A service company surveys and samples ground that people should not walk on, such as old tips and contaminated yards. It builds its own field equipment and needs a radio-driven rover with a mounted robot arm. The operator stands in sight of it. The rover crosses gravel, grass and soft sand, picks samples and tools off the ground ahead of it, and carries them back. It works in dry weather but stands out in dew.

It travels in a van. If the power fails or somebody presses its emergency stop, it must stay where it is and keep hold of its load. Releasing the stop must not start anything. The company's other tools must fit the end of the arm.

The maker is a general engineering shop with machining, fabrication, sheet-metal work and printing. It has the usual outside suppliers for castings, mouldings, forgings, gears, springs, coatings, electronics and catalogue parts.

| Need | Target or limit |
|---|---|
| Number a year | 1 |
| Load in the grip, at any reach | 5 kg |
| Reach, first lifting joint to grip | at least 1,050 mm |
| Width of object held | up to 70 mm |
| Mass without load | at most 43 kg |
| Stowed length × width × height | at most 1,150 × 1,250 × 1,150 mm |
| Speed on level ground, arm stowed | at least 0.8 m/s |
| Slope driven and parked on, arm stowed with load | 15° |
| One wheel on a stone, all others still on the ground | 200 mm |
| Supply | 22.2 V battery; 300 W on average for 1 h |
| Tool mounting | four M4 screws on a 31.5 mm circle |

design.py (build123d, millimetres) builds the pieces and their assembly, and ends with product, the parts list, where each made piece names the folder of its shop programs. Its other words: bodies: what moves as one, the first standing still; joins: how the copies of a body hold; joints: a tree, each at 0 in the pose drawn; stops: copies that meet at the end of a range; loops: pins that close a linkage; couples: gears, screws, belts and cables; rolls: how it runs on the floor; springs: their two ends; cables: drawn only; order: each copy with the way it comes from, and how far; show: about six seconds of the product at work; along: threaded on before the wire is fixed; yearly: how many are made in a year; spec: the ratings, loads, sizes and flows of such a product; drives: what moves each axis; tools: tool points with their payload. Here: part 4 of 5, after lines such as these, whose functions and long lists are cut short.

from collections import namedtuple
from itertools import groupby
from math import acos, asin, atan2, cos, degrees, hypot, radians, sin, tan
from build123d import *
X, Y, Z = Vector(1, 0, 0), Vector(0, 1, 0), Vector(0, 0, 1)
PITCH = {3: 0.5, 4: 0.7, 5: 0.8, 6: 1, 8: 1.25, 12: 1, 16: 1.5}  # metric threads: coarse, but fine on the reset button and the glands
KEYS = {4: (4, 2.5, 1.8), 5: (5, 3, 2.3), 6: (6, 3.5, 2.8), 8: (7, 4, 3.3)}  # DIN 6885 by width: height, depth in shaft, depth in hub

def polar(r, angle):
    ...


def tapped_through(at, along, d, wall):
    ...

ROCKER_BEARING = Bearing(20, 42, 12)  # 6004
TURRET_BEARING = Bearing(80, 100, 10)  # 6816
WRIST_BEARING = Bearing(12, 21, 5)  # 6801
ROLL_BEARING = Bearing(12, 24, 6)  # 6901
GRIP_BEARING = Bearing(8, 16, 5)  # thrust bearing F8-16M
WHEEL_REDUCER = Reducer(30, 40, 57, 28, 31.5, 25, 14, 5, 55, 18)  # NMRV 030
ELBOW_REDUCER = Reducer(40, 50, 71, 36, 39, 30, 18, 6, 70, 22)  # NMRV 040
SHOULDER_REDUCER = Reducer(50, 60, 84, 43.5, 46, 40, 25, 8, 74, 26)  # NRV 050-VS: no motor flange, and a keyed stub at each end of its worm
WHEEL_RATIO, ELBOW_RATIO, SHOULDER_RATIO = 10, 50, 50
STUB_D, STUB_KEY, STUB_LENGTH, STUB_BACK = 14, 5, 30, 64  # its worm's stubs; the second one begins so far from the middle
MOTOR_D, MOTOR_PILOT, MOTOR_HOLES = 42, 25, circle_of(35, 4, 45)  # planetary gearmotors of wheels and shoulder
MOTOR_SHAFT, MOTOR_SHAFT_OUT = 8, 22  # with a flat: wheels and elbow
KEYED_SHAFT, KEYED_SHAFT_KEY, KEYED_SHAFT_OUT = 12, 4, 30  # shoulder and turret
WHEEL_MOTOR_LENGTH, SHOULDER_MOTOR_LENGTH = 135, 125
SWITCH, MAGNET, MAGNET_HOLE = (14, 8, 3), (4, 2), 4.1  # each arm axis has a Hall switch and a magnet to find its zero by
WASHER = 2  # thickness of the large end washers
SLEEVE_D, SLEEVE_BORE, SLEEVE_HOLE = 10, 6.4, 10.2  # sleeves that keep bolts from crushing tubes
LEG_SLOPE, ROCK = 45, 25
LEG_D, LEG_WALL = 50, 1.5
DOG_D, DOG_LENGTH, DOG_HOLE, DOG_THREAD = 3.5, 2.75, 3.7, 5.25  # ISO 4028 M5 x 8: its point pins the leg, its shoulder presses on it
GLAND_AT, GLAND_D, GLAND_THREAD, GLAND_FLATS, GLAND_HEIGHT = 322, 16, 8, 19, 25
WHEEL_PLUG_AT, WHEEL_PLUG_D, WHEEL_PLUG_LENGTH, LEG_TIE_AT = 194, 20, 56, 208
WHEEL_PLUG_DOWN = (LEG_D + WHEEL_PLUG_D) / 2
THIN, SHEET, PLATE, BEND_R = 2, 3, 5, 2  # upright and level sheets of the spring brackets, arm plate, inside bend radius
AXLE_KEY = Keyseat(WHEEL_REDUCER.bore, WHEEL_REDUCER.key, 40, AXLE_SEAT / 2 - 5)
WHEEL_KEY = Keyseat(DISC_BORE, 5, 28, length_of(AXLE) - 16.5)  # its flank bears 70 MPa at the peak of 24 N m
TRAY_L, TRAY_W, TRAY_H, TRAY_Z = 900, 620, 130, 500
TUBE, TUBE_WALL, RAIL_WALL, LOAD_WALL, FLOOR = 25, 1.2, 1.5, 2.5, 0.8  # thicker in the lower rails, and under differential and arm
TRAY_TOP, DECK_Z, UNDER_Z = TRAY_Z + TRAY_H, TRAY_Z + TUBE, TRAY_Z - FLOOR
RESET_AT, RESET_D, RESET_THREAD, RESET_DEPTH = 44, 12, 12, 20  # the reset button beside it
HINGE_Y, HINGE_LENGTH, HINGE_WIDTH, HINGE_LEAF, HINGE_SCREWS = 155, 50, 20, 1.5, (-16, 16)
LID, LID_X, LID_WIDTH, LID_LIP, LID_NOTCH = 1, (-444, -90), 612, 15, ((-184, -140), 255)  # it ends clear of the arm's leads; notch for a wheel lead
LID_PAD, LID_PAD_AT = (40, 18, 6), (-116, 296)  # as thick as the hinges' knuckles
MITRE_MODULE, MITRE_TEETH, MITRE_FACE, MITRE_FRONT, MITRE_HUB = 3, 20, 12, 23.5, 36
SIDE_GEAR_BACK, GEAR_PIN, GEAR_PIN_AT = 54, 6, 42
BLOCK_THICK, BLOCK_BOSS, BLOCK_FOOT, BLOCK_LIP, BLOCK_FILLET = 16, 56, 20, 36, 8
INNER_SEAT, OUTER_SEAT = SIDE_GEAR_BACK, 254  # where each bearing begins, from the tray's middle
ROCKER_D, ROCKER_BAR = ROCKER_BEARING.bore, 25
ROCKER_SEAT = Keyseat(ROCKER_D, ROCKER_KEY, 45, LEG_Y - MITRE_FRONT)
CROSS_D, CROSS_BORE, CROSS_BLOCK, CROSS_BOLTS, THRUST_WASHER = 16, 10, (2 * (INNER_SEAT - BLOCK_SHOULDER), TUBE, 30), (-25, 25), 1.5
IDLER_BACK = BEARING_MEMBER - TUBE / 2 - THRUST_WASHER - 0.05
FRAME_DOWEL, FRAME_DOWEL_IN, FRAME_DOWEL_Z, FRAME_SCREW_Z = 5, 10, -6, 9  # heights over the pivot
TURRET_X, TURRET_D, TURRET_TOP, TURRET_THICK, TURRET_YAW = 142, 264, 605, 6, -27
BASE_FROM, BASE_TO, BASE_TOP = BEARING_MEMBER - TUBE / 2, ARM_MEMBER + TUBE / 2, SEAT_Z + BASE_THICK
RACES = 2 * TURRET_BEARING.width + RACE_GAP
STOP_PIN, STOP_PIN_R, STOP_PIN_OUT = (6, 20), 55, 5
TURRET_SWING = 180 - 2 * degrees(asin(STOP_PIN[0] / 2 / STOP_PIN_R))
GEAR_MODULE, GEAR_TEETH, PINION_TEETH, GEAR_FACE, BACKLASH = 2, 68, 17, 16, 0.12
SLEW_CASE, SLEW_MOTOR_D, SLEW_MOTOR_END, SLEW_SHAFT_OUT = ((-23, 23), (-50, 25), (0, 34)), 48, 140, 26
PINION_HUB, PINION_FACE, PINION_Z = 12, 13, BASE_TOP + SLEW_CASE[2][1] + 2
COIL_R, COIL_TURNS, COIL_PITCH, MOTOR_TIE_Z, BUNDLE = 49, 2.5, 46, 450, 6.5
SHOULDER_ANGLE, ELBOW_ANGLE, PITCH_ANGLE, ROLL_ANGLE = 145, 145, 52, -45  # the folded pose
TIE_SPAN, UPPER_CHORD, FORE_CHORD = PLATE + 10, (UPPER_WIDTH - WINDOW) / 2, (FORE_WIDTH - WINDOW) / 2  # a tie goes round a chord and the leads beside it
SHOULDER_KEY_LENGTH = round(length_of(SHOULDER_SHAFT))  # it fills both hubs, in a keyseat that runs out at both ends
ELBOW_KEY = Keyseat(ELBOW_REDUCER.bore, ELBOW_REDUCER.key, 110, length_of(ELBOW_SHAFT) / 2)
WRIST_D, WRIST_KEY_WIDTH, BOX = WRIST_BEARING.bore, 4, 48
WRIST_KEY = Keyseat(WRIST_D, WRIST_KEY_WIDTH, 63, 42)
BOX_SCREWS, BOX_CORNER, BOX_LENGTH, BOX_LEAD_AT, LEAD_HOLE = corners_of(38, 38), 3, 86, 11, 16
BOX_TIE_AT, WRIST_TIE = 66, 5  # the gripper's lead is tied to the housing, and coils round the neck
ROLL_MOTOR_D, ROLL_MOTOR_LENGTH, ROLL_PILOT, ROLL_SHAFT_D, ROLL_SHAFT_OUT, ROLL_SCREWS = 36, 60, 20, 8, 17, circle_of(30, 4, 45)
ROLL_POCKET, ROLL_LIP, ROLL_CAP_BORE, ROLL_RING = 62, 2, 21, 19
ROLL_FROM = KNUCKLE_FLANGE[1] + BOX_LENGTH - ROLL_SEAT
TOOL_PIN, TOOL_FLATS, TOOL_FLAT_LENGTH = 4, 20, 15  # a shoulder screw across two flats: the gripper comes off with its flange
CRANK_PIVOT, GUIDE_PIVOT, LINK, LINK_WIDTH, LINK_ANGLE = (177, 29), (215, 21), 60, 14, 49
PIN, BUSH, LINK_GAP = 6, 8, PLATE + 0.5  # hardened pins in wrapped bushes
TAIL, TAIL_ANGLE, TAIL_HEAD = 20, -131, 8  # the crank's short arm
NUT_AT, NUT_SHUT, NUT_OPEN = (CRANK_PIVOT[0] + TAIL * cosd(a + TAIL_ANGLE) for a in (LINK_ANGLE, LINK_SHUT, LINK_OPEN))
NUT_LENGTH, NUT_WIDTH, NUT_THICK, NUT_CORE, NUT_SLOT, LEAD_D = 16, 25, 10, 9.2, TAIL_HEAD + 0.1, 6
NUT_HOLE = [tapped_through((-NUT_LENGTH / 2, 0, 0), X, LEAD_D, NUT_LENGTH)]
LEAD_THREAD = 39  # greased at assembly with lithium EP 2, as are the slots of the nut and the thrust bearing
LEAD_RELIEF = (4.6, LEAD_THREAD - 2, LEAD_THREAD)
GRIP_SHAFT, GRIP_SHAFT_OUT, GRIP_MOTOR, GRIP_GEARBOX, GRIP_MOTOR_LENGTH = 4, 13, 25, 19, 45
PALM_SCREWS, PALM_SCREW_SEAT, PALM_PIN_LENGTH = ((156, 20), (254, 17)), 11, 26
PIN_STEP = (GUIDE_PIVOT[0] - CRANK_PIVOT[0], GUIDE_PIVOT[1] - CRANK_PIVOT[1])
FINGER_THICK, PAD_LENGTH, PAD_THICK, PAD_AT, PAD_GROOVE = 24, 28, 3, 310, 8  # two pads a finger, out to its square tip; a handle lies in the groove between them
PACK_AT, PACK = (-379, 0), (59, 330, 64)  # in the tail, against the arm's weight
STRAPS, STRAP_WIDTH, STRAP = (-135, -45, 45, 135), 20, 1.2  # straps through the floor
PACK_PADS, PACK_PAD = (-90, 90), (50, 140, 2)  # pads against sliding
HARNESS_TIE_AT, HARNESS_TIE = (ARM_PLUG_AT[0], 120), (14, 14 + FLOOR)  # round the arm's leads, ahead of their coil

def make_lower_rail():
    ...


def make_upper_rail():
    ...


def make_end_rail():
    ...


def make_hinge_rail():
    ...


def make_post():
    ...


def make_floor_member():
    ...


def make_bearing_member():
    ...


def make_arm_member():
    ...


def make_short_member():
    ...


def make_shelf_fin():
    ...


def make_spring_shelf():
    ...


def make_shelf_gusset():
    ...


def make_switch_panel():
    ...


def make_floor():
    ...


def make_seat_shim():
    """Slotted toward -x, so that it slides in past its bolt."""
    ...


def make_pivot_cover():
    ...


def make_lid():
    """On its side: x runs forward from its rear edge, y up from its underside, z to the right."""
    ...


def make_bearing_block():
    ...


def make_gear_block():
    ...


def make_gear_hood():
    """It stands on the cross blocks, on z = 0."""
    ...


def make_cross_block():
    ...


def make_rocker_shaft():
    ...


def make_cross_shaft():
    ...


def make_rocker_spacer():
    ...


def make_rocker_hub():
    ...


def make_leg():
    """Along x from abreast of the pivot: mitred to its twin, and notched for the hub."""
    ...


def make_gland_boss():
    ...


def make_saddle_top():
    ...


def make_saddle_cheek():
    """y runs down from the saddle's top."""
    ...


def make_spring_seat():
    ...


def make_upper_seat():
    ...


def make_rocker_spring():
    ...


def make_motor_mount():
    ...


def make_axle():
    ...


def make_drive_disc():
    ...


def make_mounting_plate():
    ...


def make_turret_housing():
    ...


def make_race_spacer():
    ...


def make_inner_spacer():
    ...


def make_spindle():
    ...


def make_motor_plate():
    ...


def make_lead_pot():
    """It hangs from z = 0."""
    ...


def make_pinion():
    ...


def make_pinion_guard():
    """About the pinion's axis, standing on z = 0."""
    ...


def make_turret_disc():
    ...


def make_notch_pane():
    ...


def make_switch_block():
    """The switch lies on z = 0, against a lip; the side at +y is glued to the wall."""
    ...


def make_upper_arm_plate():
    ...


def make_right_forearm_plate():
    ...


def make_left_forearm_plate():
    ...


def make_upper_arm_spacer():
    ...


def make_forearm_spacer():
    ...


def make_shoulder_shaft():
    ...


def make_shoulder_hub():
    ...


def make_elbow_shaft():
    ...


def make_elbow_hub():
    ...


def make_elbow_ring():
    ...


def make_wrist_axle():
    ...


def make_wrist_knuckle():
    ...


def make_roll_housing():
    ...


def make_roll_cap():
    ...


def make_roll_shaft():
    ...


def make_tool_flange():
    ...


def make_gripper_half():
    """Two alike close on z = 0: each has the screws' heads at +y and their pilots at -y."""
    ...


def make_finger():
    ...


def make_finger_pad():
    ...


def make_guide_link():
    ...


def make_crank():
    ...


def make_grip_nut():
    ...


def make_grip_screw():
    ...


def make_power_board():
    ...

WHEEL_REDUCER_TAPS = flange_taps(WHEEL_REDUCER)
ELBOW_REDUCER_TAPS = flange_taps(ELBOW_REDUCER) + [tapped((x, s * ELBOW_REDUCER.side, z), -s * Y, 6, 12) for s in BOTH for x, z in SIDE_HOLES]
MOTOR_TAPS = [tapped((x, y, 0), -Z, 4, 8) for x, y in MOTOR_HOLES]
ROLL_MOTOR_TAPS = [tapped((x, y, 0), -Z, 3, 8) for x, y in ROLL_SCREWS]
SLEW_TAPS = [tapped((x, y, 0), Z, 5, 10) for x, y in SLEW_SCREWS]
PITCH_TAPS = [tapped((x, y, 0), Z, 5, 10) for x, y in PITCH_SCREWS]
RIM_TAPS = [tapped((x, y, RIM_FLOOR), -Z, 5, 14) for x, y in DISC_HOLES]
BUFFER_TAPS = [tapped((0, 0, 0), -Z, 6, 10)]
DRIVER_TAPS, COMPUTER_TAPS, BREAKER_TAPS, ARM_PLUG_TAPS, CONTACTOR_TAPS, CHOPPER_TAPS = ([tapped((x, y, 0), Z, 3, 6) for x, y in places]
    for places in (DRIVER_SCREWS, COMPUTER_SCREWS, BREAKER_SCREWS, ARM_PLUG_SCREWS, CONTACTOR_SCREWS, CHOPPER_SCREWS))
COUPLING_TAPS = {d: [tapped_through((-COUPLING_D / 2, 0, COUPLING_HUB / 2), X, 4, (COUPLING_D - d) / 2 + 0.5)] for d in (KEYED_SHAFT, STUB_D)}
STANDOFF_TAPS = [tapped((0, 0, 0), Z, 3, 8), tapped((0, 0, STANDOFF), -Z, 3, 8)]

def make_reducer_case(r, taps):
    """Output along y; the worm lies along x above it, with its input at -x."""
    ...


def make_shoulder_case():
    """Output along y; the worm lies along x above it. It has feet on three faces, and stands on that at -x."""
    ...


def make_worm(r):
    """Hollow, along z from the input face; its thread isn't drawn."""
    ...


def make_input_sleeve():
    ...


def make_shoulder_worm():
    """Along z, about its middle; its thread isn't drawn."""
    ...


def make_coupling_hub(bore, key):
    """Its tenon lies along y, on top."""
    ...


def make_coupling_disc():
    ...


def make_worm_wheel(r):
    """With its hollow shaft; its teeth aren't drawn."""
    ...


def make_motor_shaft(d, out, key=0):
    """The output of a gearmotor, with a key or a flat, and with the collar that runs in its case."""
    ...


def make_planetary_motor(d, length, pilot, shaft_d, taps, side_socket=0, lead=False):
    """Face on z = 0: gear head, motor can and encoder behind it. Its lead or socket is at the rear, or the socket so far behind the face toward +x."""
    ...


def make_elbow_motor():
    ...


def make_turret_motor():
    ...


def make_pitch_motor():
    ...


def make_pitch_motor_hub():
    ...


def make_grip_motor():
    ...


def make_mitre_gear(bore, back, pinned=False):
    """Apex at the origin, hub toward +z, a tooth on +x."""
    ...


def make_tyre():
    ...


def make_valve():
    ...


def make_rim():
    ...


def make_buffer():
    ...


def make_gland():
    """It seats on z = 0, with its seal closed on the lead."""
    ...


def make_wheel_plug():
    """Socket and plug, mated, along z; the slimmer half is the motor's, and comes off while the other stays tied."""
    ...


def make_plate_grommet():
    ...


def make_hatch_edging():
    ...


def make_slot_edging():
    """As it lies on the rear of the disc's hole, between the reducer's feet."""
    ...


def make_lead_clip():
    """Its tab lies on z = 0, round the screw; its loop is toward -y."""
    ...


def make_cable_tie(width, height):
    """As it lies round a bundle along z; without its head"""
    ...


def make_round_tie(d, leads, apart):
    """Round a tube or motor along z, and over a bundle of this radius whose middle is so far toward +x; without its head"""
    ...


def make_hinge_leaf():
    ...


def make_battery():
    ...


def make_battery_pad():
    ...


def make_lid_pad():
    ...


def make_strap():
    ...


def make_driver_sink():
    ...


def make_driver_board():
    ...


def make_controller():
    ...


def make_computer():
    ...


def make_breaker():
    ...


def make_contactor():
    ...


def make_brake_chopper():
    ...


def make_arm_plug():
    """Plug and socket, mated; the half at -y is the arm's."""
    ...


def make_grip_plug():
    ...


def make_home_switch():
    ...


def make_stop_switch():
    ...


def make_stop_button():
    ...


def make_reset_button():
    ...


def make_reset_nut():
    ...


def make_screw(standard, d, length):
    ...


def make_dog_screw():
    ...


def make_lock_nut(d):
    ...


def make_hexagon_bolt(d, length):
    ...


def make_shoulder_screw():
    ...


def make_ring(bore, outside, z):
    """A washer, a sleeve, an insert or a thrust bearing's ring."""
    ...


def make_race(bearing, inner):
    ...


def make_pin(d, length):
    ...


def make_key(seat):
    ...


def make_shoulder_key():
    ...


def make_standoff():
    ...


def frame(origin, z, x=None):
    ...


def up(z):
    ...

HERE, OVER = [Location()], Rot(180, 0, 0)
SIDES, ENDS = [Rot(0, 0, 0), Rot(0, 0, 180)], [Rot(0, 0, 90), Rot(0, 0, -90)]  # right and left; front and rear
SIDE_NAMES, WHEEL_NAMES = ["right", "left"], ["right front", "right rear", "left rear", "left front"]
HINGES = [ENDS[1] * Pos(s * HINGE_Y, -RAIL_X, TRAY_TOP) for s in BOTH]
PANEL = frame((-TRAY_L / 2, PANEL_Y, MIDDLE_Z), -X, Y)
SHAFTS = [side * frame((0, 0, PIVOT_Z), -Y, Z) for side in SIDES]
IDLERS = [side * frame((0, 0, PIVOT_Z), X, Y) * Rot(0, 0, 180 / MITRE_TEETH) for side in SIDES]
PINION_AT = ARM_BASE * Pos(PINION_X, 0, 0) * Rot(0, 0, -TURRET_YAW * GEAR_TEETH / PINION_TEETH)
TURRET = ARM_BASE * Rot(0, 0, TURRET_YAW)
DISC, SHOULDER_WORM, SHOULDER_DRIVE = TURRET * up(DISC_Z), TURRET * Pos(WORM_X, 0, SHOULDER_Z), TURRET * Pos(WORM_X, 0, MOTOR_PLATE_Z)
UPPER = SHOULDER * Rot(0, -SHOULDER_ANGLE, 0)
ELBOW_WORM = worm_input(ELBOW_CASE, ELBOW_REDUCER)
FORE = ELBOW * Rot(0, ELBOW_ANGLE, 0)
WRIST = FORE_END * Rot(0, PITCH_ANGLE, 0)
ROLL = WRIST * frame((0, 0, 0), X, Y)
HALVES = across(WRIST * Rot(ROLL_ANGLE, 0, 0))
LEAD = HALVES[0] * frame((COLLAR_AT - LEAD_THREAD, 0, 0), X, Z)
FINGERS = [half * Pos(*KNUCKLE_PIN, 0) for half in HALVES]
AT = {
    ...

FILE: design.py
    "Reset nut": [PANEL * Pos(RESET_AT, 0, 0) * OVER],
    "Battery pad": [Pos(*PACK_AT, TRAY_Z) * Pos(0, y, 0) for y in PACK_PADS],
    "Battery": [Pos(*PACK_AT, TRAY_Z + PACK_PAD[2]) * SIDES[1]],
    "Battery strap": [Pos(*PACK_AT, TRAY_Z) * Pos(0, y, 0) for y in STRAPS],
    "Lid": [frame((LID_X[0], 0, TRAY_TOP + LID_PAD[2]), -Y, X)],
    "Lid leaf": [p * Pos(HINGE_LENGTH + 0.2, 0, LID_PAD[2]) * Rot(0, 180, 0) for p in HINGES],  # beside the tray's leaves; the pins aren't drawn
    "Lid pad": [Pos(LID_PAD_AT[0], s * LID_PAD_AT[1], TRAY_TOP) for s in (-1, 1)],
}
for name, host in {"Rocker key": "Rocker shaft", "Rocker inner ring": "Rocker bearing", "Wheel motor shaft": "Wheel motor", "Axle key": "Axle", "Rim": "Tyre",
                   "Turret inner ring": "Turret bearing", "Wheel input sleeve": "Wheel worm", "Elbow input sleeve": "Elbow worm", "Shoulder key": "Shoulder shaft",
                   "Shoulder hub": "Upper arm plate", "Elbow motor": "Elbow worm", "Elbow motor shaft": "Elbow worm", "Elbow key": "Elbow shaft",
                   "Wrist key": "Wrist axle", "Wrist inner ring": "Wrist bearing", "Roll motor shaft": "Roll motor", "Roll inner ring": "Roll bearing",
                   "Grip motor shaft": "Grip motor", "Grip shaft washer": "Grip bearing", "Wheel key": "Axle"}.items():
    AT[name] = AT[host]  # drawn about the same origin

SCREWS = {  # screws in tapped metal go in with medium thread lock; those of computer and pane don't, as it would crack the plastic
    "Floor screw": ("TAPPING", 2.9, 9.5), "Cover screw": ("TAPPING", 2.9, 9.5), "Hinge screw": ("TAPPING", 2.9, 9.5), "Buffer screw": ("ISO7380", 6, 25),
    "Cross set screw": ("ISO4026", 5, 8), "Frame screw": ("ISO4762", 6, 30), "Hood screw": ("ISO7380", 4, 8), "Block screw": ("ISO4762", 6, 40),
    "Rocker screw, thread lock": ("ISO7380", 8, 16), "Seat screw": ("ISO4762", 6, 20), "Saddle bolt": ("ISO7380", 6, 65),
    "Wheel motor screw": ("ISO7380", 4, 10), "Flange screw": ("ISO4762", 5, 16), "Axle screw, thread lock": ("ISO4762", 5, 12),
    "Rim screw": ("ISO7380", 5, 16), "Wheel screw, thread lock": ("ISO7380", 6, 12), "Mounting screw": ("ISO4762", 6, 35),
    "Housing screw": ("ISO4762", 5, 20), "Clamp screw": ("ISO4762", 4, 16), "Pot screw": ("TAPPING", 2.9, 9.5), "Turret motor screw": ("ISO10642", 5, 16),
    "Pinion set screw": ("ISO4026", 5, 8), "Disc screw": ("ISO10642", 6, 20), "Shoulder motor screw": ("ISO7380", 4, 16),
    "Coupling set screw": ("ISO4026", 4, 8), "Foot screw": ("ISO10642", 8, 25), "Shoulder hub screw": ("ISO7380", 5, 10),
    "Shoulder screw, thread lock": ("ISO7380", 8, 16), "Upper spacer screw": ("ISO10642", 6, 16), "Elbow reducer screw": ("ISO10642", 6, 25),
    "Elbow motor screw": ("ISO4762", 5, 45), "Elbow hub screw": ("ISO7380", 5, 10), "Elbow screw, thread lock": ("ISO7380", 6, 12),
    "Forearm spacer screw": ("ISO10642", 6, 16), "Pitch motor screw": ("ISO10642", 5, 12), "Wrist screw": ("ISO4762", 4, 12),
    "Knuckle screw": ("ISO4762", 4, 16), "Roll motor screw": ("ISO7380", 3, 30), "Roll set screw": ("ISO4026", 5, 6), "Tool screw": ("ISO4762", 4, 12),
    "Palm screw": ("TAPPING", 2.9, 19), "Grip set screw": ("ISO4026", 3, 4), "Standoff screw": ("ISO7380", 3, 6), "Board screw": ("ISO7380", 3, 6),
    "Module screw": ("ISO7380", 3, 6), "Stop switch screw": ("ISO7380", 3, 6), "Guard screw": ("ISO7380", 4, 12), "Clip screw": ("ISO7380", 8, 20),
    "Pane screw": ("ISO7380", 3, 6),
}
FOOT_BOLT = (8, 22)
LOCK_NUTS = {"Seat nut": 6, "Saddle nut": 6, "Foot nut": 8, "Clip nut": 8, "Tool nut": 3}
WASHERS = {"Rocker washer": (8.4, 25), "Axle washer": (5.3, 20), "Wheel washer": (6.4, 30), "Shoulder washer": (8.4, 32), "Elbow washer": (6.4, 25),
           "Wrist washer": (4.3, 15)}
PINS = {"Gear pin": (GEAR_PIN, MITRE_HUB), "Frame dowel": (FRAME_DOWEL, FRAME_DOWEL_IN + BLOCK_THICK), "Stop pin": STOP_PIN, "Palm pin": (PIN, PALM_PIN_LENGTH),
        "Finger pin": (PIN, FINGER_THICK)}
KEYSEATS = {"Rocker key": ROCKER_SEAT, "Axle key": AXLE_KEY, "Wheel key": WHEEL_KEY, "Elbow key": ELBOW_KEY, "Wrist key": WRIST_KEY}


def placed(name, piece):
    return [place * piece for place in AT[name]]


def screws(name):
    return placed(name, make_screw(*SCREWS[name]))


def washers(name):
    return placed(name, make_ring(*WASHERS[name], (0, WASHER)))


if __name__ == "__main__":
    assembly = Compound(children=[
        *placed("Lower rail", make_lower_rail()),  # Lower rail
        *placed("Upper rail", make_upper_rail()),  # Upper rail
        *placed("End rail", make_end_rail()),  # End rail
        *placed("Hinge rail", make_hinge_rail()),  # Hinge rail
        *placed("Post", make_post()),  # Post
        *placed("Floor member", make_floor_member()),  # Floor member
        *placed("Bearing member", make_bearing_member()),  # Bearing member
        *placed("Arm member", make_arm_member()),  # Arm member
        *placed("Short member", make_short_member()),  # Short member
        *placed("Shelf fin", make_shelf_fin()),  # Shelf fin
        *placed("Spring shelf", make_spring_shelf()),  # Spring shelf
        *placed("Shelf gusset", make_shelf_gusset()),  # Shelf gusset
        *placed("Switch panel", make_switch_panel()),  # Switch panel
        *placed("Member sleeve", make_ring(SLEEVE_BORE, SLEEVE_D, (0, TUBE - LOAD_WALL))),  # Member sleeve
        *placed("Floor", make_floor()),  # Floor
        *placed("Hatch edging", make_hatch_edging()),  # Hatch edging
        *screws("Floor screw"),  # Floor screw
        *placed("Pivot cover", make_pivot_cover()),  # Pivot cover
        *screws("Cover screw"),  # Cover screw
        *placed("Hinge leaf", make_hinge_leaf()),  # Hinge leaf
        *screws("Hinge screw"),  # Hinge screw
        *placed("Upper seat", make_upper_seat()),  # Upper seat
        *placed("Rubber buffer", make_buffer()),  # Rubber buffer
        *screws("Buffer screw"),  # Buffer screw
        *placed("Rocker spring", make_rocker_spring()),  # Rocker spring
        *placed("Cross shaft", make_cross_shaft()),  # Cross shaft
        *placed("Idler gear", make_mitre_gear(CROSS_D + 0.03, IDLER_BACK)),  # Idler gear
        *placed("Thrust washer", make_ring(CROSS_D + 0.2, 26, (0, THRUST_WASHER))),  # Thrust washer
        *placed("Cross block", make_cross_block()),  # Cross block
        *screws("Cross set screw"),  # Cross set screw
        *placed("Rocker shaft", make_rocker_shaft()),  # Rocker shaft
        *placed("Rocker key", make_key(KEYSEATS["Rocker key"])),  # Rocker key
        *placed("Side gear", make_mitre_gear(ROCKER_D, SIDE_GEAR_BACK, pinned=True)),  # Side gear
        *placed("Gear pin", make_pin(*PINS["Gear pin"])),  # Gear pin
        *placed("Rocker bearing", make_race(ROCKER_BEARING, inner=False)),  # Rocker bearing
        *placed("Rocker inner ring", make_race(ROCKER_BEARING, inner=True)),  # Rocker inner ring
        *placed("Gear block", make_gear_block()),  # Gear block
        *placed("Frame dowel", make_pin(*PINS["Frame dowel"])),  # Frame dowel
        *screws("Frame screw"),  # Frame screw
        *placed("Gear hood", make_gear_hood()),  # Gear hood
        *screws("Hood screw"),  # Hood screw
        *placed("Bearing block", make_bearing_block()),  # Bearing block
        *placed("Block shim", make_seat_shim()),  # Block shim
        *screws("Block screw"),  # Block screw
        *placed("Rocker spacer", make_rocker_spacer()),  # Rocker spacer
        *placed("Rocker hub", make_rocker_hub()),  # Rocker hub
        *washers("Rocker washer"),  # Rocker washer
        *screws("Rocker screw, thread lock"),  # Rocker screw, thread lock
        *placed("Leg", make_leg()),  # Leg
        *placed("Gland boss", make_gland_boss()),  # Gland boss
        *placed("Gland", make_gland()),  # Gland
        *placed("Wheel plug", make_wheel_plug()),  # Wheel plug
        *placed("Leg tie", make_round_tie(LEG_D, WHEEL_PLUG_D / 2, WHEEL_PLUG_DOWN)),  # Leg tie
        *placed("Leg sleeve", make_ring(SLEEVE_BORE, SLEEVE_D, (0, LEG_D))),  # Leg sleeve
        *placed("Saddle top", make_saddle_top()),  # Saddle top
        *placed("Saddle cheek", make_saddle_cheek()),  # Saddle cheek
        *placed("Lower seat", make_spring_seat()),  # Lower seat
        *screws("Seat screw"),  # Seat screw
        *placed("Seat nut", make_lock_nut(LOCK_NUTS["Seat nut"])),  # Seat nut
        *screws("Saddle bolt"),  # Saddle bolt
        *placed("Saddle nut", make_lock_nut(LOCK_NUTS["Saddle nut"])),  # Saddle nut
        *placed("Motor mount", make_motor_mount()),  # Motor mount
        *placed("Wheel motor", make_planetary_motor(MOTOR_D, WHEEL_MOTOR_LENGTH, MOTOR_PILOT, MOTOR_SHAFT, MOTOR_TAPS, lead=True)),  # Wheel motor
        *placed("Wheel motor shaft", make_motor_shaft(MOTOR_SHAFT, MOTOR_SHAFT_OUT)),  # Wheel motor shaft
        *screws("Wheel motor screw"),  # Wheel motor screw
        *placed("Leg screw, thread lock", make_dog_screw()),  # Leg screw, thread lock
        *placed("Wheel reducer", make_reducer_case(WHEEL_REDUCER, WHEEL_REDUCER_TAPS)),  # Wheel reducer
        *placed("Wheel worm", make_worm(WHEEL_REDUCER)),  # Wheel worm

        *placed("Wheel input sleeve", make_input_sleeve()),  # Wheel input sleeve
        *placed("Wheel worm wheel", make_worm_wheel(WHEEL_REDUCER)),  # Wheel worm wheel
        *screws("Flange screw"),  # Flange screw
        *placed("Axle", make_axle()),  # Axle
        *placed("Axle key", make_key(KEYSEATS["Axle key"])),  # Axle key
        *washers("Axle washer"),  # Axle washer
        *screws("Axle screw, thread lock"),  # Axle screw, thread lock
        *placed("Tyre", make_tyre()),  # Tyre
        *placed("Rim", make_rim()),  # Rim
        *placed("Valve", make_valve()),  # Valve
        *placed("Wheel key", make_key(KEYSEATS["Wheel key"])),  # Wheel key
        *placed("Drive disc", make_drive_disc()),  # Drive disc
        *screws("Rim screw"),  # Rim screw
        *washers("Wheel washer"),  # Wheel washer
        *screws("Wheel screw, thread lock"),  # Wheel screw, thread lock
        *placed("Mounting plate", make_mounting_plate()),  # Mounting plate
        *placed("Mounting shim", make_seat_shim()),  # Mounting shim
        *screws("Mounting screw"),  # Mounting screw
        *placed("Turret housing", make_turret_housing()),  # Turret housing
        *screws("Housing screw"),  # Housing screw
        *placed("Turret bearing", make_race(TURRET_BEARING, inner=False)),  # Turret bearing
        *placed("Turret inner ring", make_race(TURRET_BEARING, inner=True)),  # Turret inner ring
        *placed("Race spacer", make_race_spacer()),  # Race spacer
        *placed("Spindle", make_spindle()),  # Spindle
        *placed("Inner spacer", make_inner_spacer()),  # Inner spacer
        *placed("Stop pin", make_pin(*PINS["Stop pin"])),  # Stop pin
        *placed("Motor plate", make_motor_plate()),  # Motor plate
        *placed("Plate grommet", make_plate_grommet()),  # Plate grommet
        *screws("Clamp screw"),  # Clamp screw
        *placed("Lead pot", make_lead_pot()),  # Lead pot
        *screws("Pot screw"),  # Pot screw
        *placed("Turret motor", make_turret_motor()),  # Turret motor
        *placed("Turret motor shaft", make_motor_shaft(KEYED_SHAFT, SLEW_SHAFT_OUT, KEYED_SHAFT_KEY)),  # Turret motor shaft
        *screws("Turret motor screw"),  # Turret motor screw
        *placed("Pinion", make_pinion()),  # Pinion
        *screws("Pinion set screw"),  # Pinion set screw
        *placed("Pinion guard", make_pinion_guard()),  # Pinion guard
        *screws("Guard screw"),  # Guard screw
        *placed("Turret disc", make_turret_disc()),  # Turret disc
        *placed("Slot edging", make_slot_edging()),  # Slot edging
        *screws("Disc screw"),  # Disc screw
        *placed("Notch pane", make_notch_pane()),  # Notch pane
        *screws("Pane screw"),  # Pane screw
        *placed("Shoulder motor", make_planetary_motor(MOTOR_D, SHOULDER_MOTOR_LENGTH, MOTOR_PILOT, KEYED_SHAFT, MOTOR_TAPS)),  # Shoulder motor
        *placed("Shoulder motor shaft", make_motor_shaft(KEYED_SHAFT, KEYED_SHAFT_OUT, KEYED_SHAFT_KEY)),  # Shoulder motor shaft
        *screws("Shoulder motor screw"),  # Shoulder motor screw
        *placed("Motor tie", make_round_tie(MOTOR_D - 1, BUNDLE + 1, MOTOR_D / 2 + BUNDLE)),  # Motor tie
        *placed("Motor coupling hub", make_coupling_hub(KEYED_SHAFT, KEYED_SHAFT_KEY)),  # Motor coupling hub
        *placed("Coupling disc", make_coupling_disc()),  # Coupling disc
        *placed("Worm coupling hub", make_coupling_hub(STUB_D, STUB_KEY)),  # Worm coupling hub
        *screws("Coupling set screw"),  # Coupling set screw
        *placed("Shoulder reducer", make_shoulder_case()),  # Shoulder reducer
        *placed("Shoulder worm", make_shoulder_worm()),  # Shoulder worm
        *placed("Shoulder worm wheel", make_worm_wheel(SHOULDER_REDUCER)),  # Shoulder worm wheel
        *placed("Foot bolt", make_hexagon_bolt(*FOOT_BOLT)),  # Foot bolt
        *screws("Foot screw"),  # Foot screw
        *placed("Foot nut", make_lock_nut(LOCK_NUTS["Foot nut"])),  # Foot nut
        *placed("Lead clip", make_lead_clip()),  # Lead clip
        *screws("Clip screw"),  # Clip screw
        *placed("Clip nut", make_lock_nut(LOCK_NUTS["Clip nut"])),  # Clip nut
        *placed("Switch block", make_switch_block()),  # Switch block
        *placed("Home switch", make_home_switch()),  # Home switch
        *placed("Home magnet", make_pin(*MAGNET)),  # Home magnet
        *placed("Shoulder shaft", make_shoulder_shaft()),  # Shoulder shaft
        *placed("Shoulder key", make_shoulder_key()),  # Shoulder key
        *placed("Upper arm plate", make_upper_arm_plate()),  # Upper arm plate
        *placed("Shoulder hub", make_shoulder_hub()),  # Shoulder hub
        *screws("Shoulder hub screw"),  # Shoulder hub screw
        *washers("Shoulder washer"),  # Shoulder washer
        *screws("Shoulder screw, thread lock"),  # Shoulder screw, thread lock
        *placed("Upper arm spacer", make_upper_arm_spacer()),  # Upper arm spacer
        *screws("Upper spacer screw"),  # Upper spacer screw
        *placed("Elbow ring", make_elbow_ring()),  # Elbow ring
        *placed("Elbow reducer", make_reducer_case(ELBOW_REDUCER, ELBOW_REDUCER_TAPS)),  # Elbow reducer
        *placed("Elbow worm", make_worm(ELBOW_REDUCER)),  # Elbow worm
        *placed("Elbow input sleeve", make_input_sleeve()),  # Elbow input sleeve
        *placed("Elbow motor", make_elbow_motor()),  # Elbow motor
        *placed("Elbow motor shaft", make_motor_shaft(MOTOR_SHAFT, MOTOR_SHAFT_OUT)),  # Elbow motor shaft
        *placed("Elbow worm wheel", make_worm_wheel(ELBOW_REDUCER)),  # Elbow worm wheel
        *screws("Elbow reducer screw"),  # Elbow reducer screw
        *screws("Elbow motor screw"),  # Elbow motor screw
        *placed("Elbow shaft", make_elbow_shaft()),  # Elbow shaft
        *placed("Elbow key", make_key(KEYSEATS["Elbow key"])),  # Elbow key
        *placed("Elbow hub", make_elbow_hub()),  # Elbow hub
        *screws("Elbow hub screw"),  # Elbow hub screw
        *washers("Elbow washer"),  # Elbow washer
        *screws("Elbow screw, thread lock"),  # Elbow screw, thread lock
        *placed("Right forearm plate", make_right_forearm_plate()),  # Right forearm plate
        *placed("Left forearm plate", make_left_forearm_plate()),  # Left forearm plate
        *placed("Forearm spacer", make_forearm_spacer()),  # Forearm spacer
        *screws("Forearm spacer screw"),  # Forearm spacer screw
        *placed("Upper arm tie", make_cable_tie(TIE_SPAN, UPPER_CHORD)),  # Upper arm tie
        *placed("Forearm tie", make_cable_tie(TIE_SPAN, FORE_CHORD)),  # Forearm tie
        *placed("Pitch motor", make_pitch_motor()),  # Pitch motor
        *placed("Pitch motor hub", make_pitch_motor_hub()),  # Pitch motor hub
        *screws("Pitch motor screw"),  # Pitch motor screw
        *placed("Wrist axle", make_wrist_axle()),  # Wrist axle
        *placed("Wrist key", make_key(KEYSEATS["Wrist key"])),  # Wrist key
        *placed("Wrist bearing", make_race(WRIST_BEARING, inner=False)),  # Wrist bearing
        *placed("Wrist inner ring", make_race(WRIST_BEARING, inner=True)),  # Wrist inner ring
        *washers("Wrist washer"),  # Wrist washer
        *screws("Wrist screw"),  # Wrist screw
        *placed("Wrist knuckle", make_wrist_knuckle()),  # Wrist knuckle
        *screws("Knuckle screw"),  # Knuckle screw
        *placed("Roll housing", make_roll_housing()),  # Roll housing
        *placed("Roll motor", make_planetary_motor(ROLL_MOTOR_D, ROLL_MOTOR_LENGTH, ROLL_PILOT, ROLL_SHAFT_D, ROLL_MOTOR_TAPS, ROLL_POCKET - BOX_LEAD_AT)),  # Roll motor
        *placed("Roll motor shaft", make_motor_shaft(ROLL_SHAFT_D, ROLL_SHAFT_OUT)),  # Roll motor shaft
        *placed("Roll cap", make_roll_cap()),  # Roll cap
        *screws("Roll motor screw"),  # Roll motor screw
        *placed("Roll shaft", make_roll_shaft()),  # Roll shaft
        *placed("Roll bearing", make_race(ROLL_BEARING, inner=False)),  # Roll bearing
        *placed("Roll inner ring", make_race(ROLL_BEARING, inner=True)),  # Roll inner ring
        *screws("Roll set screw"),  # Roll set screw
        *placed("Wrist tie", make_cable_tie(BOX, BOX + WRIST_TIE)),  # Wrist tie
        *placed("Tool flange", make_tool_flange()),  # Tool flange
        *placed("Tool pin", make_shoulder_screw()),  # Tool pin
        *placed("Tool nut", make_lock_nut(LOCK_NUTS["Tool nut"])),  # Tool nut
        *screws("Tool screw"),  # Tool screw
        *placed("Gripper half", make_gripper_half()),  # Gripper half
        *placed("Palm insert", make_ring(4, 5, (-8, 0))),  # Palm insert
        *screws("Palm screw"),  # Palm screw
        *placed("Palm pin", make_pin(*PINS["Palm pin"])),  # Palm pin
        *placed("Grip plug", make_grip_plug()),  # Grip plug
        *placed("Grip motor", make_grip_motor()),  # Grip motor
        *placed("Grip motor shaft", make_motor_shaft(GRIP_SHAFT, GRIP_SHAFT_OUT)),  # Grip motor shaft
        *placed("Grip screw", make_grip_screw()),  # Grip screw
        *screws("Grip set screw"),  # Grip set screw
        *placed("Grip bearing", make_ring(GRIP_BEARING.bore + 0.2, GRIP_BEARING.outside, (1.5, GRIP_BEARING.width))),  # Grip bearing
        *placed("Grip shaft washer", make_ring(GRIP_BEARING.bore, GRIP_BEARING.outside - 0.2, (0, 1.45))),  # Grip shaft washer
        *placed("Grip nut", make_grip_nut()),  # Grip nut
        *placed("Crank", make_crank()),  # Crank
        *placed("Crank bush", make_ring(PIN + 0.04, BUSH, (0, PLATE))),  # Crank bush
        *placed("Guide link", make_guide_link()),  # Guide link
        *placed("Guide bush", make_ring(PIN + 0.04, BUSH, (0, PLATE))),  # Guide bush
        *placed("Finger", make_finger()),  # Finger
        *placed("Finger pin", make_pin(*PINS["Finger pin"])),  # Finger pin
        *placed("Finger pad", make_finger_pad()),  # Finger pad
        *placed("Standoff", make_standoff()),  # Standoff
        *screws("Standoff screw"),  # Standoff screw
        *screws("Board screw"),  # Board screw
        *placed("Power board", make_power_board()),  # Power board
        *placed("Controller", make_controller()),  # Controller
        *placed("Driver heat sink", make_driver_sink()),  # Driver heat sink
        *placed("Motor driver", make_driver_board()),  # Motor driver
        *placed("Computer", make_computer()),  # Computer
        *placed("Breaker", make_breaker()),  # Breaker
        *placed("Contactor", make_contactor()),  # Contactor
        *placed("Brake chopper", make_brake_chopper()),  # Brake chopper
        *placed("Arm plug", make_arm_plug()),  # Arm plug
        *placed("Harness tie", make_cable_tie(*HARNESS_TIE)),  # Harness tie
        *screws("Module screw"),  # Module screw
        *placed("Stop switch", make_stop_switch()),  # Stop switch
        *placed("Stop button", make_stop_button()),  # Stop button
        *screws("Stop switch screw"),  # Stop switch screw
        *placed("Reset button", make_reset_button()),  # Reset button
        *placed("Reset nut", make_reset_nut()),  # Reset nut
        *placed("Battery pad", make_battery_pad()),  # Battery pad
        *placed("Battery", make_battery()),  # Battery
        *placed("Battery strap", make_strap()),  # Battery strap
        *placed("Lid", make_lid()),  # Lid
        *placed("Lid leaf", make_hinge_leaf()),  # Lid leaf
        *placed("Lid pad", make_lid_pad()),  # Lid pad
    ])


# ================================================================ the product

ALU, SHEET_ALU, HARD_ALU, STEEL, STAINLESS = "aluminium 6061-T6", "aluminium 5052-H32", "aluminium 7075-T6", "steel C45", "stainless steel 304"
BRIGHT, BLACK, CAST = "aluminium", "black paint", "#8b949b paint"
MADE = {
    **dict.fromkeys(("Lower rail", "Upper rail", "End rail", "Hinge rail", "Post", "Floor member", "Bearing member", "Arm member", "Short member"),
                    (ALU, BRIGHT)),
    **dict.fromkeys(("Shelf fin", "Spring shelf", "Shelf gusset", "Switch panel", "Pivot cover", "Saddle top", "Saddle cheek"), (SHEET_ALU, BRIGHT)),
    **dict.fromkeys(("Bearing block", "Gear block", "Cross block", "Rocker spacer", "Motor mount", "Race spacer", "Inner spacer", "Motor plate",
                     "Turret disc", "Upper arm plate", "Upper arm spacer", "Elbow ring",
                     "Right forearm plate", "Left forearm plate", "Forearm spacer", "Wrist knuckle", "Tool flange", "Crank", "Guide link"), (ALU, BRIGHT)),
    **dict.fromkeys(("Leg", "Gland boss", "Rocker hub", "Mounting plate", "Turret housing", "Roll housing"), (ALU, BLACK)),
    **dict.fromkeys(("Rocker shaft", "Drive disc", "Shoulder hub", "Elbow hub"), (HARD_ALU, BRIGHT)),
    "Spindle": (HARD_ALU, "dark grey anodised aluminium"), "Axle": ("alloy steel 42CrMo4", "blackened steel"),
    **dict.fromkeys(("Cross shaft", "Pinion", "Shoulder shaft", "Elbow shaft"), (STEEL, "blackened steel")),
    **dict.fromkeys(("Wrist axle", "Roll shaft", "Grip screw"), (STAINLESS, "stainless steel")),
    "Floor": (SHEET_ALU, BLACK), "Roll cap": (SHEET_ALU, BLACK), "Lid": (SHEET_ALU, BRIGHT),
    **dict.fromkeys(("Gear hood", "Pinion guard", "Lead pot", "Switch block", "Gripper half"), ("PA12", "black plastic")),
    "Notch pane": ("PC", "clear"), "Upper seat": ("PA6", "dark grey plastic"),
    "Finger": ("PA12", "white plastic"), "Finger pad": ("rubber", "light grey rubber"),
    "Rocker spring": ("spring steel", BLACK), "Grip nut": ("brass C360", "brass"), "Power board": ("FR4", "#1f8a55 plastic"),
}


def threads(bores):
    return [{"male": False, "d": b.d, "pitch": PITCH[b.d], "from": list(b.at), "to": list(Vector(b.at) + b.along * b.thread)} for b in bores]


def male_thread(d, length):
    return [{"male": True, "d": d, "pitch": PITCH[d], "from": [0, 0, 0], "to": [0, 0, -length]}]


def bought(name, finish, material, grams, taps=()):
    return {"bought": name, "finish": finish, "material": material, "grams": grams, **({"threads": threads(taps)} if taps else {})}


def sealed_bearing(joint, number, size, grams):
    """grams: outer ring with balls and seals, and inner ring."""
    name = "ball bearing {}-2RS, {} x {} x {}".format(number, *size)
    return {f"{joint} {ring}": bought(name, "steel", "steel", mass) for ring, mass in zip(("bearing", "inner ring"), grams)}


def gearmotor(joint, name, finish, grams, taps=(), output="shaft"):
    return {f"{joint} motor": bought(name, finish, "steel", grams, taps), f"{joint} motor {output}": {"bought": name, "finish": "steel", "material": "steel"}}


def worm_reducer(joint, name, grams, taps=()):
    """grams: case, worm, wheel, and the input's sleeve if it has one."""
    looks = (("reducer", CAST, "aluminium"), ("worm", "dark steel", "steel"), ("worm wheel", "bronze", "bronze"), ("input sleeve", "steel", "steel"))
    return {f"{joint} {part}": bought(name, finish, material, mass, taps if part == "reducer" else ()) for (part, finish, material), mass in zip(looks, grams)}


WHEEL = "balloon wheel 30 cm, polyurethane, with valve"
DRIVER_UNIT = "two-channel DC motor driver 30 V 2 x 15 A with encoder and switch inputs, and a 5 V logic supply of its own"
THRUST_UNIT = "thrust ball bearing F8-16M, 8 x 16 x 5"
STOP_UNIT = "emergency stop switch 48 V 80 A, latching, with an auxiliary break contact"
RESET_UNIT = "push button 12 mm, 48 V 2 A, momentary make contact, IP67, with its nut"
pieces = {name: {"folder": name.lower().replace(" ", "_"), "material": material, "finish": finish} for name, (material, finish) in MADE.items()}
pieces["Lower seat"] = {"folder": "spring_seat", "material": "PA6", "finish": "dark grey plastic"}
pieces |= dict.fromkeys(("Block shim", "Mounting shim"), {"folder": "seat_shim", "material": SHEET_ALU, "finish": BRIGHT})
pieces["Grip screw"]["threads"] = [{"male": True, "d": LEAD_D, "pitch": PITCH[LEAD_D], "from": [0, 0, 0], "to": [0, 0, LEAD_RELIEF[1]]}]
pieces["Grip nut"]["threads"] = threads(NUT_HOLE)
pieces |= {name: {"bought": f"{standard} {'' if standard == 'TAPPING' else 'M'}{d}x{length}"} for name, (standard, d, length) in SCREWS.items()}
pieces |= {name: {"bought": f"large washer {d} x {outside} x {WASHER}", "finish": "zinc steel", "material": "steel"} for name, (d, outside) in WASHERS.items()}
pieces |= {name: {"bought": "ISO2338 {}x{}".format(*PINS[name])} for name in ("Frame dowel", "Stop pin")}
pieces |= {name: {"bought": f"ISO10511 M{d}"} for name, d in LOCK_NUTS.items()}
pieces |= {name: {"bought": f"parallel key DIN 6885 A {k.width} x {KEYS[k.width][0]} x {k.length}", "finish": "steel", "material": "steel"}
           for name, k in KEYSEATS.items()}
pieces |= sealed_bearing("Rocker", 6004, ROCKER_BEARING, (45, 24)) | sealed_bearing("Wrist", 6801, WRIST_BEARING, (4, 2.3))
pieces |= sealed_bearing("Roll", 6901, ROLL_BEARING, (7, 4))
for name in ("Wheel washer", "Wheel screw, thread lock", "Rocker washer", "Rocker screw, thread lock"):
    pieces[name]["finish"] = "blackened steel"
pieces |= {
    "Foot bolt": {"bought": "ISO4017 M{}x{}".format(*FOOT_BOLT)}, "Palm insert": {"bought": "INSERT M4x8"},
    "Home magnet": {"bought": "MAGNET {}x{}".format(*MAGNET)},
    "Home switch": bought("Hall switch 5 V, 4 mT, flat case 14 x 8 x 3, with lead", "black plastic", "PBT", 1),
    "Tool pin": {**bought("shoulder screw 4 x 20, M3", "blackened steel", "hardened steel", 3),
                 "threads": [{"male": True, "d": 3, "pitch": PITCH[3], "from": [0, 0, -TOOL_FLATS], "to": [0, 0, -TOOL_FLATS - 7]}]},
    "Palm pin": bought("hardened dowel pin ISO 8734 {} x {}".format(*PINS["Palm pin"]), "steel", "hardened steel", 5.7),
    **dict.fromkeys(("Crank bush", "Guide bush"), bought("wrapped dry bush ISO 3547 6 x 8 x 5, PTFE-lined", "bronze", "bronze", 0.8)),
    "Motor coupling hub": bought("Oldham coupling hub 30 mm, 12 N m, keyed bore 12", BRIGHT, "aluminium", 27, COUPLING_TAPS[KEYED_SHAFT]),
    "Worm coupling hub": bought("Oldham coupling hub 30 mm, 12 N m, keyed bore 14", BRIGHT, "aluminium", 25, COUPLING_TAPS[STUB_D]),
    "Coupling disc": bought("Oldham coupling disc 30 mm, 12 N m, through bore 16", "bronze", "bronze", 50),
    "Arm plug": bought("latching plug and socket, 36 poles 7.5 A, keyed", "black plastic", "PBT", 35, ARM_PLUG_TAPS),
    "Grip plug": bought("latching in-line plug and socket, 6 poles 3 A, keyed", "black plastic", "PBT", 4),
    "Turret bearing": bought("ball bearing 6816-2RS, 80 x 100 x 10", "steel", "steel", 95),
    "Turret inner ring": bought("ball bearing 6816-2RS, 80 x 100 x 10", "steel", "steel", 55),
    "Grip bearing": bought(THRUST_UNIT, "steel", "steel", 2.5), "Grip shaft washer": bought(THRUST_UNIT, "steel", "steel", 1.5),
    "Gear pin": bought("hardened dowel pin ISO 8734 6 x 36", "steel", "hardened steel", 8),
    "Finger pin": bought("grooved pin ISO 8745 6 x 24", "steel", "steel", 5.3),  # its grooves bite in one cheek; drawn plain
    "Shoulder key": bought(f"key steel DIN 6880 8 x 7, cut to {SHOULDER_KEY_LENGTH}", "steel", "steel", 54),
    "Leg screw, thread lock": {**bought("dog-point set screw ISO 4028 M5 x 8", "blackened steel", "steel", 0.8), "threads": male_thread(5, DOG_THREAD)},
    "Member sleeve": bought("spacer sleeve 10 x 6.4 x 22.5", BRIGHT, "aluminium", 2.8),
    "Leg sleeve": bought("spacer sleeve 10 x 6.4 x 50", BRIGHT, "aluminium", 6.3),
    "Hatch edging": bought("edge strip for sheet, U section", "black rubber", "rubber EPDM", 4),
    "Slot edging": bought("self-adhesive edge strip, L section", "black rubber", "rubber EPDM", 1),
    "Lead clip": bought("P-clip 12, coated", "black paint", "stainless steel", 6),
    **{name: {**bought(f"cable tie 4.8 x {length}, UV-stable", "black plastic", "nylon", 1), "flexible": True}
       for name, length in (("Leg tie", 250), ("Motor tie", 250), ("Upper arm tie", 120), ("Forearm tie", 120), ("Wrist tie", 250), ("Harness tie", 120))},
    "Thrust washer": bought("bronze thrust washer 16 x 26 x 1.5", "bronze", "bronze", 4),
    "Side gear": bought("mitre gear module 3, 20 teeth, hardened, bore 20", "blackened steel", "steel", 265),
    "Idler gear": bought("mitre gear module 3, 20 teeth, hardened, bushed bore 16", "blackened steel", "steel", 215),
    "Rubber buffer": bought("domed rubber buffer 30 x 35 with M6 insert", "black rubber", "rubber", 24, BUFFER_TAPS),
    "Gland": {**bought("cable gland M16 x 1.5, IP68, for leads of 5 to 10, with sealing ring", "black plastic", "nylon", 7),
              "threads": male_thread(GLAND_D, GLAND_THREAD)},
    "Wheel plug": bought("push-pull in-line plug and socket IP67, 2 poles 15 A and 6 poles 3 A, keyed, crimp contacts", "black plastic", "nylon", 22),
    "Plate grommet": bought("cable grommet for a hole of 18 in a wall of 10", "black rubber", "rubber EPDM", 1),
    "Hinge leaf": bought("lift-off hinge leaf 50 x 20", "dark steel", "stainless steel", 18),
    "Lid leaf": bought("lift-off hinge leaf 50 x 20, mating half", "dark steel", "stainless steel", 18),
    "Lid pad": bought("self-adhesive mushroom-head fastener pad 40 x 18, nylon, 6 thick when closed", "black plastic", "nylon", 3),
    "Tyre": bought(WHEEL, "#70767a rubber", "polyurethane", 880), "Rim": bought(WHEEL, "#a9abb0 plastic", "PP", 380, RIM_TAPS),
    "Valve": bought(WHEEL, "#55595c plastic", "PP", 5),
    **worm_reducer("Wheel", f"worm gearbox NMRV 030, {WHEEL_RATIO}:1, 20 N m, NEMA 23 flange and 8 mm sleeve", (720, 152, 320, 8), WHEEL_REDUCER_TAPS),
    **worm_reducer("Shoulder", f"worm gearbox NRV 050-VS, {SHOULDER_RATIO}:1, self-locking, 120 N m at a slow input", (2050, 370, 1080)),
    **worm_reducer("Elbow", f"worm gearbox NMRV 040, {ELBOW_RATIO}:1, self-locking, 60 N m at a slow input, NEMA 23 flange and 8 mm sleeve", (1400, 242, 650, 8),
                   ELBOW_REDUCER_TAPS),
    **gearmotor("Wheel", "planetary gear motor 42 mm, 24 V 150 W, 650 rpm, 2.2 N m, with encoder, 5 W power-off brake of 2 N m and 8-core lead", "steel", 780,
                MOTOR_TAPS),
    **gearmotor("Turret", "worm gear motor 24 V 45 W, 20 rpm, 8 N m, self-locking, with encoder", "#7d8180 paint", 850, SLEW_TAPS),
    **gearmotor("Shoulder", "planetary gear motor 42 mm, 24 V 90 W, 100 rpm, 6.5 N m, with encoder", "steel", 750, MOTOR_TAPS),
    **gearmotor("Elbow", "right-angle gear motor 24 V 60 W, 125 rpm, 3.2 N m, with encoder", BLACK, 700),
    **gearmotor("Pitch", "hollow-shaft worm gear motor 24 V 30 W, 5 rpm, 22 N m, self-locking, with encoder", CAST, 640, PITCH_TAPS, "hub"),
    **gearmotor("Roll", "planetary gear motor 36 mm, 24 V 10 W, 10 rpm, 5 N m, with encoder", "steel", 250, ROLL_MOTOR_TAPS),
    **gearmotor("Grip", "gear motor 25 mm, 24 V 10 W, 130 rpm, 0.5 N m, with encoder", "steel", 90),
    "Standoff": bought("hexagon standoff M3 x 30", BRIGHT, "aluminium", 1.8, STANDOFF_TAPS),
    "Controller": bought("microcontroller board 5 V 1 W with tilt sensor and non-volatile memory", "#27b0a8 plastic", "FR4", 45),
    "Motor driver": bought(DRIVER_UNIT, "#a82a22 plastic", "FR4", 45), "Driver heat sink": bought(DRIVER_UNIT, BRIGHT, "aluminium", 85, DRIVER_TAPS),
    "Computer": bought("single-board computer 5 V 5 W with 900 MHz radio, in plastic case", "#2a2e35 plastic", "ABS", 180, COMPUTER_TAPS),
    "Breaker": bought("circuit breaker 48 V 70 A, switchable", "black plastic", "PBT", 130, BREAKER_TAPS),
    "Stop switch": bought(STOP_UNIT, "black plastic", "PBT", 150), "Stop button": bought(STOP_UNIT, "red plastic", "PBT", 15),
    "Contactor": bought("DC contactor 48 V 80 A, coil 18 to 30 V 3 W, with an auxiliary make contact of 2 A", "black plastic", "PBT", 135, CONTACTOR_TAPS),
    "Reset button": {**bought(RESET_UNIT, "blue plastic", "PBT", 6), "threads": male_thread(RESET_D, RESET_THREAD)},
    "Reset nut": bought(RESET_UNIT, "zinc steel", "steel", 1.5, [tapped_through((0, 0, 0), Z, RESET_D, 3)]),
    "Brake chopper": bought("shunt regulator, cuts in at 27 V, 8 A, with its 3.3 ohm resistor for 300 J a stop", BLACK, "aluminium", 70, CHOPPER_TAPS),
    "Battery": bought("lithium battery pack 22.2 V 20 Ah with 80 A protection board, thermistor and XT90 socket", "#2a2e35 plastic", "plastic", 2600),
    "Battery pad": bought("self-adhesive hook-and-loop pad 50 x 140", "black fabric", "nylon", 6),
    "Battery strap": {**bought("hook-and-loop strap 20 x 300", "black fabric", "fabric", 6), "flexible": True},
}


def copies(*names, k=0, of=1):
    """All copies of these pieces, or the k-th of so many equal shares."""
    return [f"{name}-{n + 1}" for name in names for n in range(k * len(AT[name]) // of, (k + 1) * len(AT[name]) // of)]


def place_of(copy):
    name, _, number = copy.rpartition("-")
    return AT[name][int(number) - 1]


def point(place, *at):
    return [round(v, 4) for v in (place * Pos(*at)).position]


def way(place, direction=Z):
    return [round(v, 6) for v in (place * Pos(direction)).position - place.position]


def joint(name, on, moves, place, axis=Z, kind="hinge", **more):
    return {"name": name, "type": kind, "on": on, "moves": moves, "at": point(place, 0, 0, 0), "axis": way(place, axis), **more}


# ---------------------------------------------------------------- what moves

bodies = {
    "tray": ["Floor-1"],
    "front idler": ["Idler gear-1"], "rear idler": ["Idler gear-2"],
    "pinion": copies("Pinion", "Pinion set screw", "Turret motor shaft"),
    "turret": [*copies("Spindle", "Inner spacer", "Turret inner ring", "Motor plate", "Plate grommet", "Clamp screw", "Turret disc", "Disc screw",
                       "Shoulder motor", "Shoulder motor screw", "Motor tie", "Shoulder reducer", "Foot bolt", "Foot screw", "Foot nut", "Slot edging",
                       "Notch pane", "Pane screw", "Lead clip", "Clip screw", "Clip nut"), "Stop pin-2", "Home magnet-1", "Switch block-1", "Home switch-2"],
    "shoulder rotor": copies("Shoulder worm", "Worm coupling hub", "Coupling disc", "Motor coupling hub", "Coupling set screw", "Shoulder motor shaft"),
    "upper arm": [*copies("Shoulder worm wheel", "Shoulder shaft", "Shoulder key", "Shoulder hub", "Shoulder hub screw", "Shoulder washer",
                          "Shoulder screw, thread lock", "Upper arm plate", "Upper arm spacer", "Upper spacer screw", "Elbow ring", "Elbow reducer",
                          "Elbow reducer screw", "Elbow motor", "Elbow motor screw", "Upper arm tie"), "Home magnet-2", "Home switch-3"],
    "elbow rotor": copies("Elbow worm", "Elbow input sleeve", "Elbow motor shaft"),
    "forearm": [*copies("Elbow worm wheel", "Elbow shaft", "Elbow key", "Elbow hub", "Elbow hub screw", "Elbow washer", "Elbow screw, thread lock",
                        "Right forearm plate", "Left forearm plate", "Forearm spacer", "Forearm spacer screw", "Pitch motor", "Pitch motor screw",
                        "Wrist bearing", "Forearm tie"), "Home magnet-3", "Switch block-2", "Home switch-4"],
    "wrist": [*copies("Pitch motor hub", "Wrist axle", "Wrist key", "Wrist inner ring", "Wrist washer", "Wrist screw", "Wrist knuckle", "Knuckle screw",
                      "Roll housing", "Roll motor", "Roll cap", "Roll motor screw", "Roll bearing", "Wrist tie"), "Home magnet-4", "Home switch-5"],
    "gripper": [*copies("Roll motor shaft", "Roll shaft", "Roll inner ring", "Roll set screw", "Tool flange", "Tool pin", "Tool nut", "Tool screw", "Gripper half",
                        "Palm insert", "Palm screw", "Palm pin", "Grip plug", "Grip motor", "Grip bearing"), "Home magnet-5"],
    "grip screw": copies("Grip screw", "Grip set screw", "Grip motor shaft", "Grip shaft washer"),
    "grip nut": ["Grip nut-1"],
}
GRIP_LEAD = PITCH[LEAD_D] / 360
GRIP_TURNS = [(NUT_AT - x) / GRIP_LEAD for x in (NUT_OPEN, NUT_SHUT)]
TURRET_ENDS = [s * TURRET_SWING - TURRET_YAW for s in (-1, 1)]
joints = [
    joint("front idler", "tray", "front idler", IDLERS[0]), joint("rear idler", "tray", "rear idler", IDLERS[1]),
    joint("turret", "tray", "turret", TURRET * up(BASE_TOP + RACES / 2), range=TURRET_ENDS),
    joint("pinion", "tray", "pinion", PINION_AT * up(PINION_Z)),
    joint("shoulder", "turret", "upper arm", UPPER, Y, range=[-5, 140]), joint("shoulder rotor", "turret", "shoulder rotor", SHOULDER_WORM),
    joint("elbow", "upper arm", "forearm", FORE, Y, range=[-155, 15]), joint("elbow rotor", "upper arm", "elbow rotor", ELBOW_WORM),
    joint("wrist pitch", "forearm", "wrist", WRIST, Y, range=[-90 - PITCH_ANGLE, 90 - PITCH_ANGLE]),
    joint("wrist roll", "wrist", "gripper", ROLL * up(ROLL_FROM), range=[-180 - ROLL_ANGLE, 180 - ROLL_ANGLE]),
    joint("grip", "gripper", "grip screw", LEAD * up(LEAD_THREAD), range=GRIP_TURNS),
    joint("grip nut", "gripper", "grip nut", AT["Grip nut"][0], X, "slide", range=[NUT_SHUT - NUT_AT, NUT_OPEN - NUT_AT]),
]
couples = [
    {"follows": "front idler", "drive": "right rocker", "ratio": 1, "between": ["Idler gear-1", "Side gear-1"]},
    {"follows": "rear idler", "drive": "right rocker", "ratio": 1, "between": ["Idler gear-2", "Side gear-1"]},
    {"follows": "left rocker", "drive": "front idler", "ratio": -1, "between": ["Side gear-2", "Idler gear-1"]},
    {"follows": "pinion", "drive": "turret", "ratio": -GEAR_TEETH / PINION_TEETH, "between": ["Pinion-1", "Spindle-1"]},
    {"follows": "shoulder rotor", "drive": "shoulder", "ratio": SHOULDER_RATIO, "between": ["Shoulder worm-1", "Shoulder worm wheel-1"], "unit": True},
    {"follows": "elbow rotor", "drive": "elbow", "ratio": ELBOW_RATIO, "between": ["Elbow worm-1", "Elbow worm wheel-1"], "unit": True},
    {"follows": "grip nut", "drive": "grip", "ratio": -GRIP_LEAD, "between": ["Grip nut-1", "Grip screw-1"]},
]
drives = [  # speeds at 24 V, on a well-charged pack
    {"joint": "turret", "by": ["Turret motor-1", "Turret motor shaft-1"], "rated": 29, "peak": 45, "speed": 30},
    {"joint": "shoulder", "by": ["Shoulder motor-1", "Shoulder motor shaft-1"], "rated": 115, "peak": 160, "speed": 12},
    {"joint": "elbow", "by": ["Elbow motor-1", "Elbow motor shaft-1"], "rated": 55, "peak": 75, "speed": 15},
    {"joint": "wrist pitch", "by": ["Pitch motor-1", "Pitch motor hub-1"], "rated": 22, "peak": 25, "speed": 30},
    {"joint": "wrist roll", "by": ["Roll motor-1", "Roll motor shaft-1"], "rated": 5, "peak": 8, "speed": 60},
    {"joint": "grip", "by": ["Grip motor-1", "Grip motor shaft-1"], "rated": 0.5, "peak": 0.7, "speed": 780},
]
loops, stops = [], [{"joint": "grip nut", "at": NUT_SHUT - NUT_AT, "between": ["Finger pad-1", "Finger pad-3"]},
                    {"joint": "grip nut", "at": NUT_OPEN - NUT_AT, "between": ["Grip nut-1", "Grip screw-1"]},
                    *({"joint": "turret", "at": end, "between": ["Stop pin-2", "Stop pin-1"]} for end in TURRET_ENDS)]
for k, side in enumerate(SIDE_NAMES):
    rocker = f"{side} rocker"
    bodies[rocker] = copies("Rocker shaft", "Rocker key", "Side gear", "Gear pin", "Rocker inner ring", "Rocker spacer", "Rocker hub", "Rocker washer",
                            "Rocker screw, thread lock", "Leg", "Gland boss", "Gland", "Wheel plug",
                            "Leg tie", "Leg sleeve", "Saddle top", "Saddle cheek", "Lower seat", "Seat screw", "Seat nut", "Saddle bolt",
                            "Saddle nut", "Motor mount", "Wheel motor", "Wheel motor screw", "Leg screw, thread lock", "Wheel reducer", "Flange screw", k=k,
                            of=2)
    joints.append(joint(rocker, "tray", rocker, Pos(SHAFTS[k].position) * Pos(0, (2 * k - 1) * OUTER_SEAT, 0), Y, range=[-ROCK, ROCK]))
    half, jaw = HALVES[k], ("upper", "lower")[k]
    bodies |= {f"{jaw} crank": copies("Crank", "Crank bush", k=k, of=2), f"{jaw} guide": copies("Guide link", "Guide bush", k=k, of=2),
               f"{jaw} finger": copies("Finger", "Finger pin", "Finger pad", k=k, of=2)}
    joints += [joint(f"{jaw} crank", "gripper", f"{jaw} crank", half * Pos(*CRANK_PIVOT, 0)),
               joint(f"{jaw} guide", "gripper", f"{jaw} guide", half * Pos(*GUIDE_PIVOT, 0)),
               joint(f"{jaw} finger", f"{jaw} crank", f"{jaw} finger", FINGERS[k])]
    loops += [{"between": [f"{jaw} guide", f"{jaw} finger"], "at": point(FINGERS[k], *PIN_STEP, 0), "axis": way(half)},
              {"between": ["grip nut", f"{jaw} crank"], "type": "slot", "at": point(AT["Crank"][k], *polar(TAIL, TAIL_ANGLE), PLATE / 2), "axis": way(half),
               "along": way(half, Y)}]
springs = []
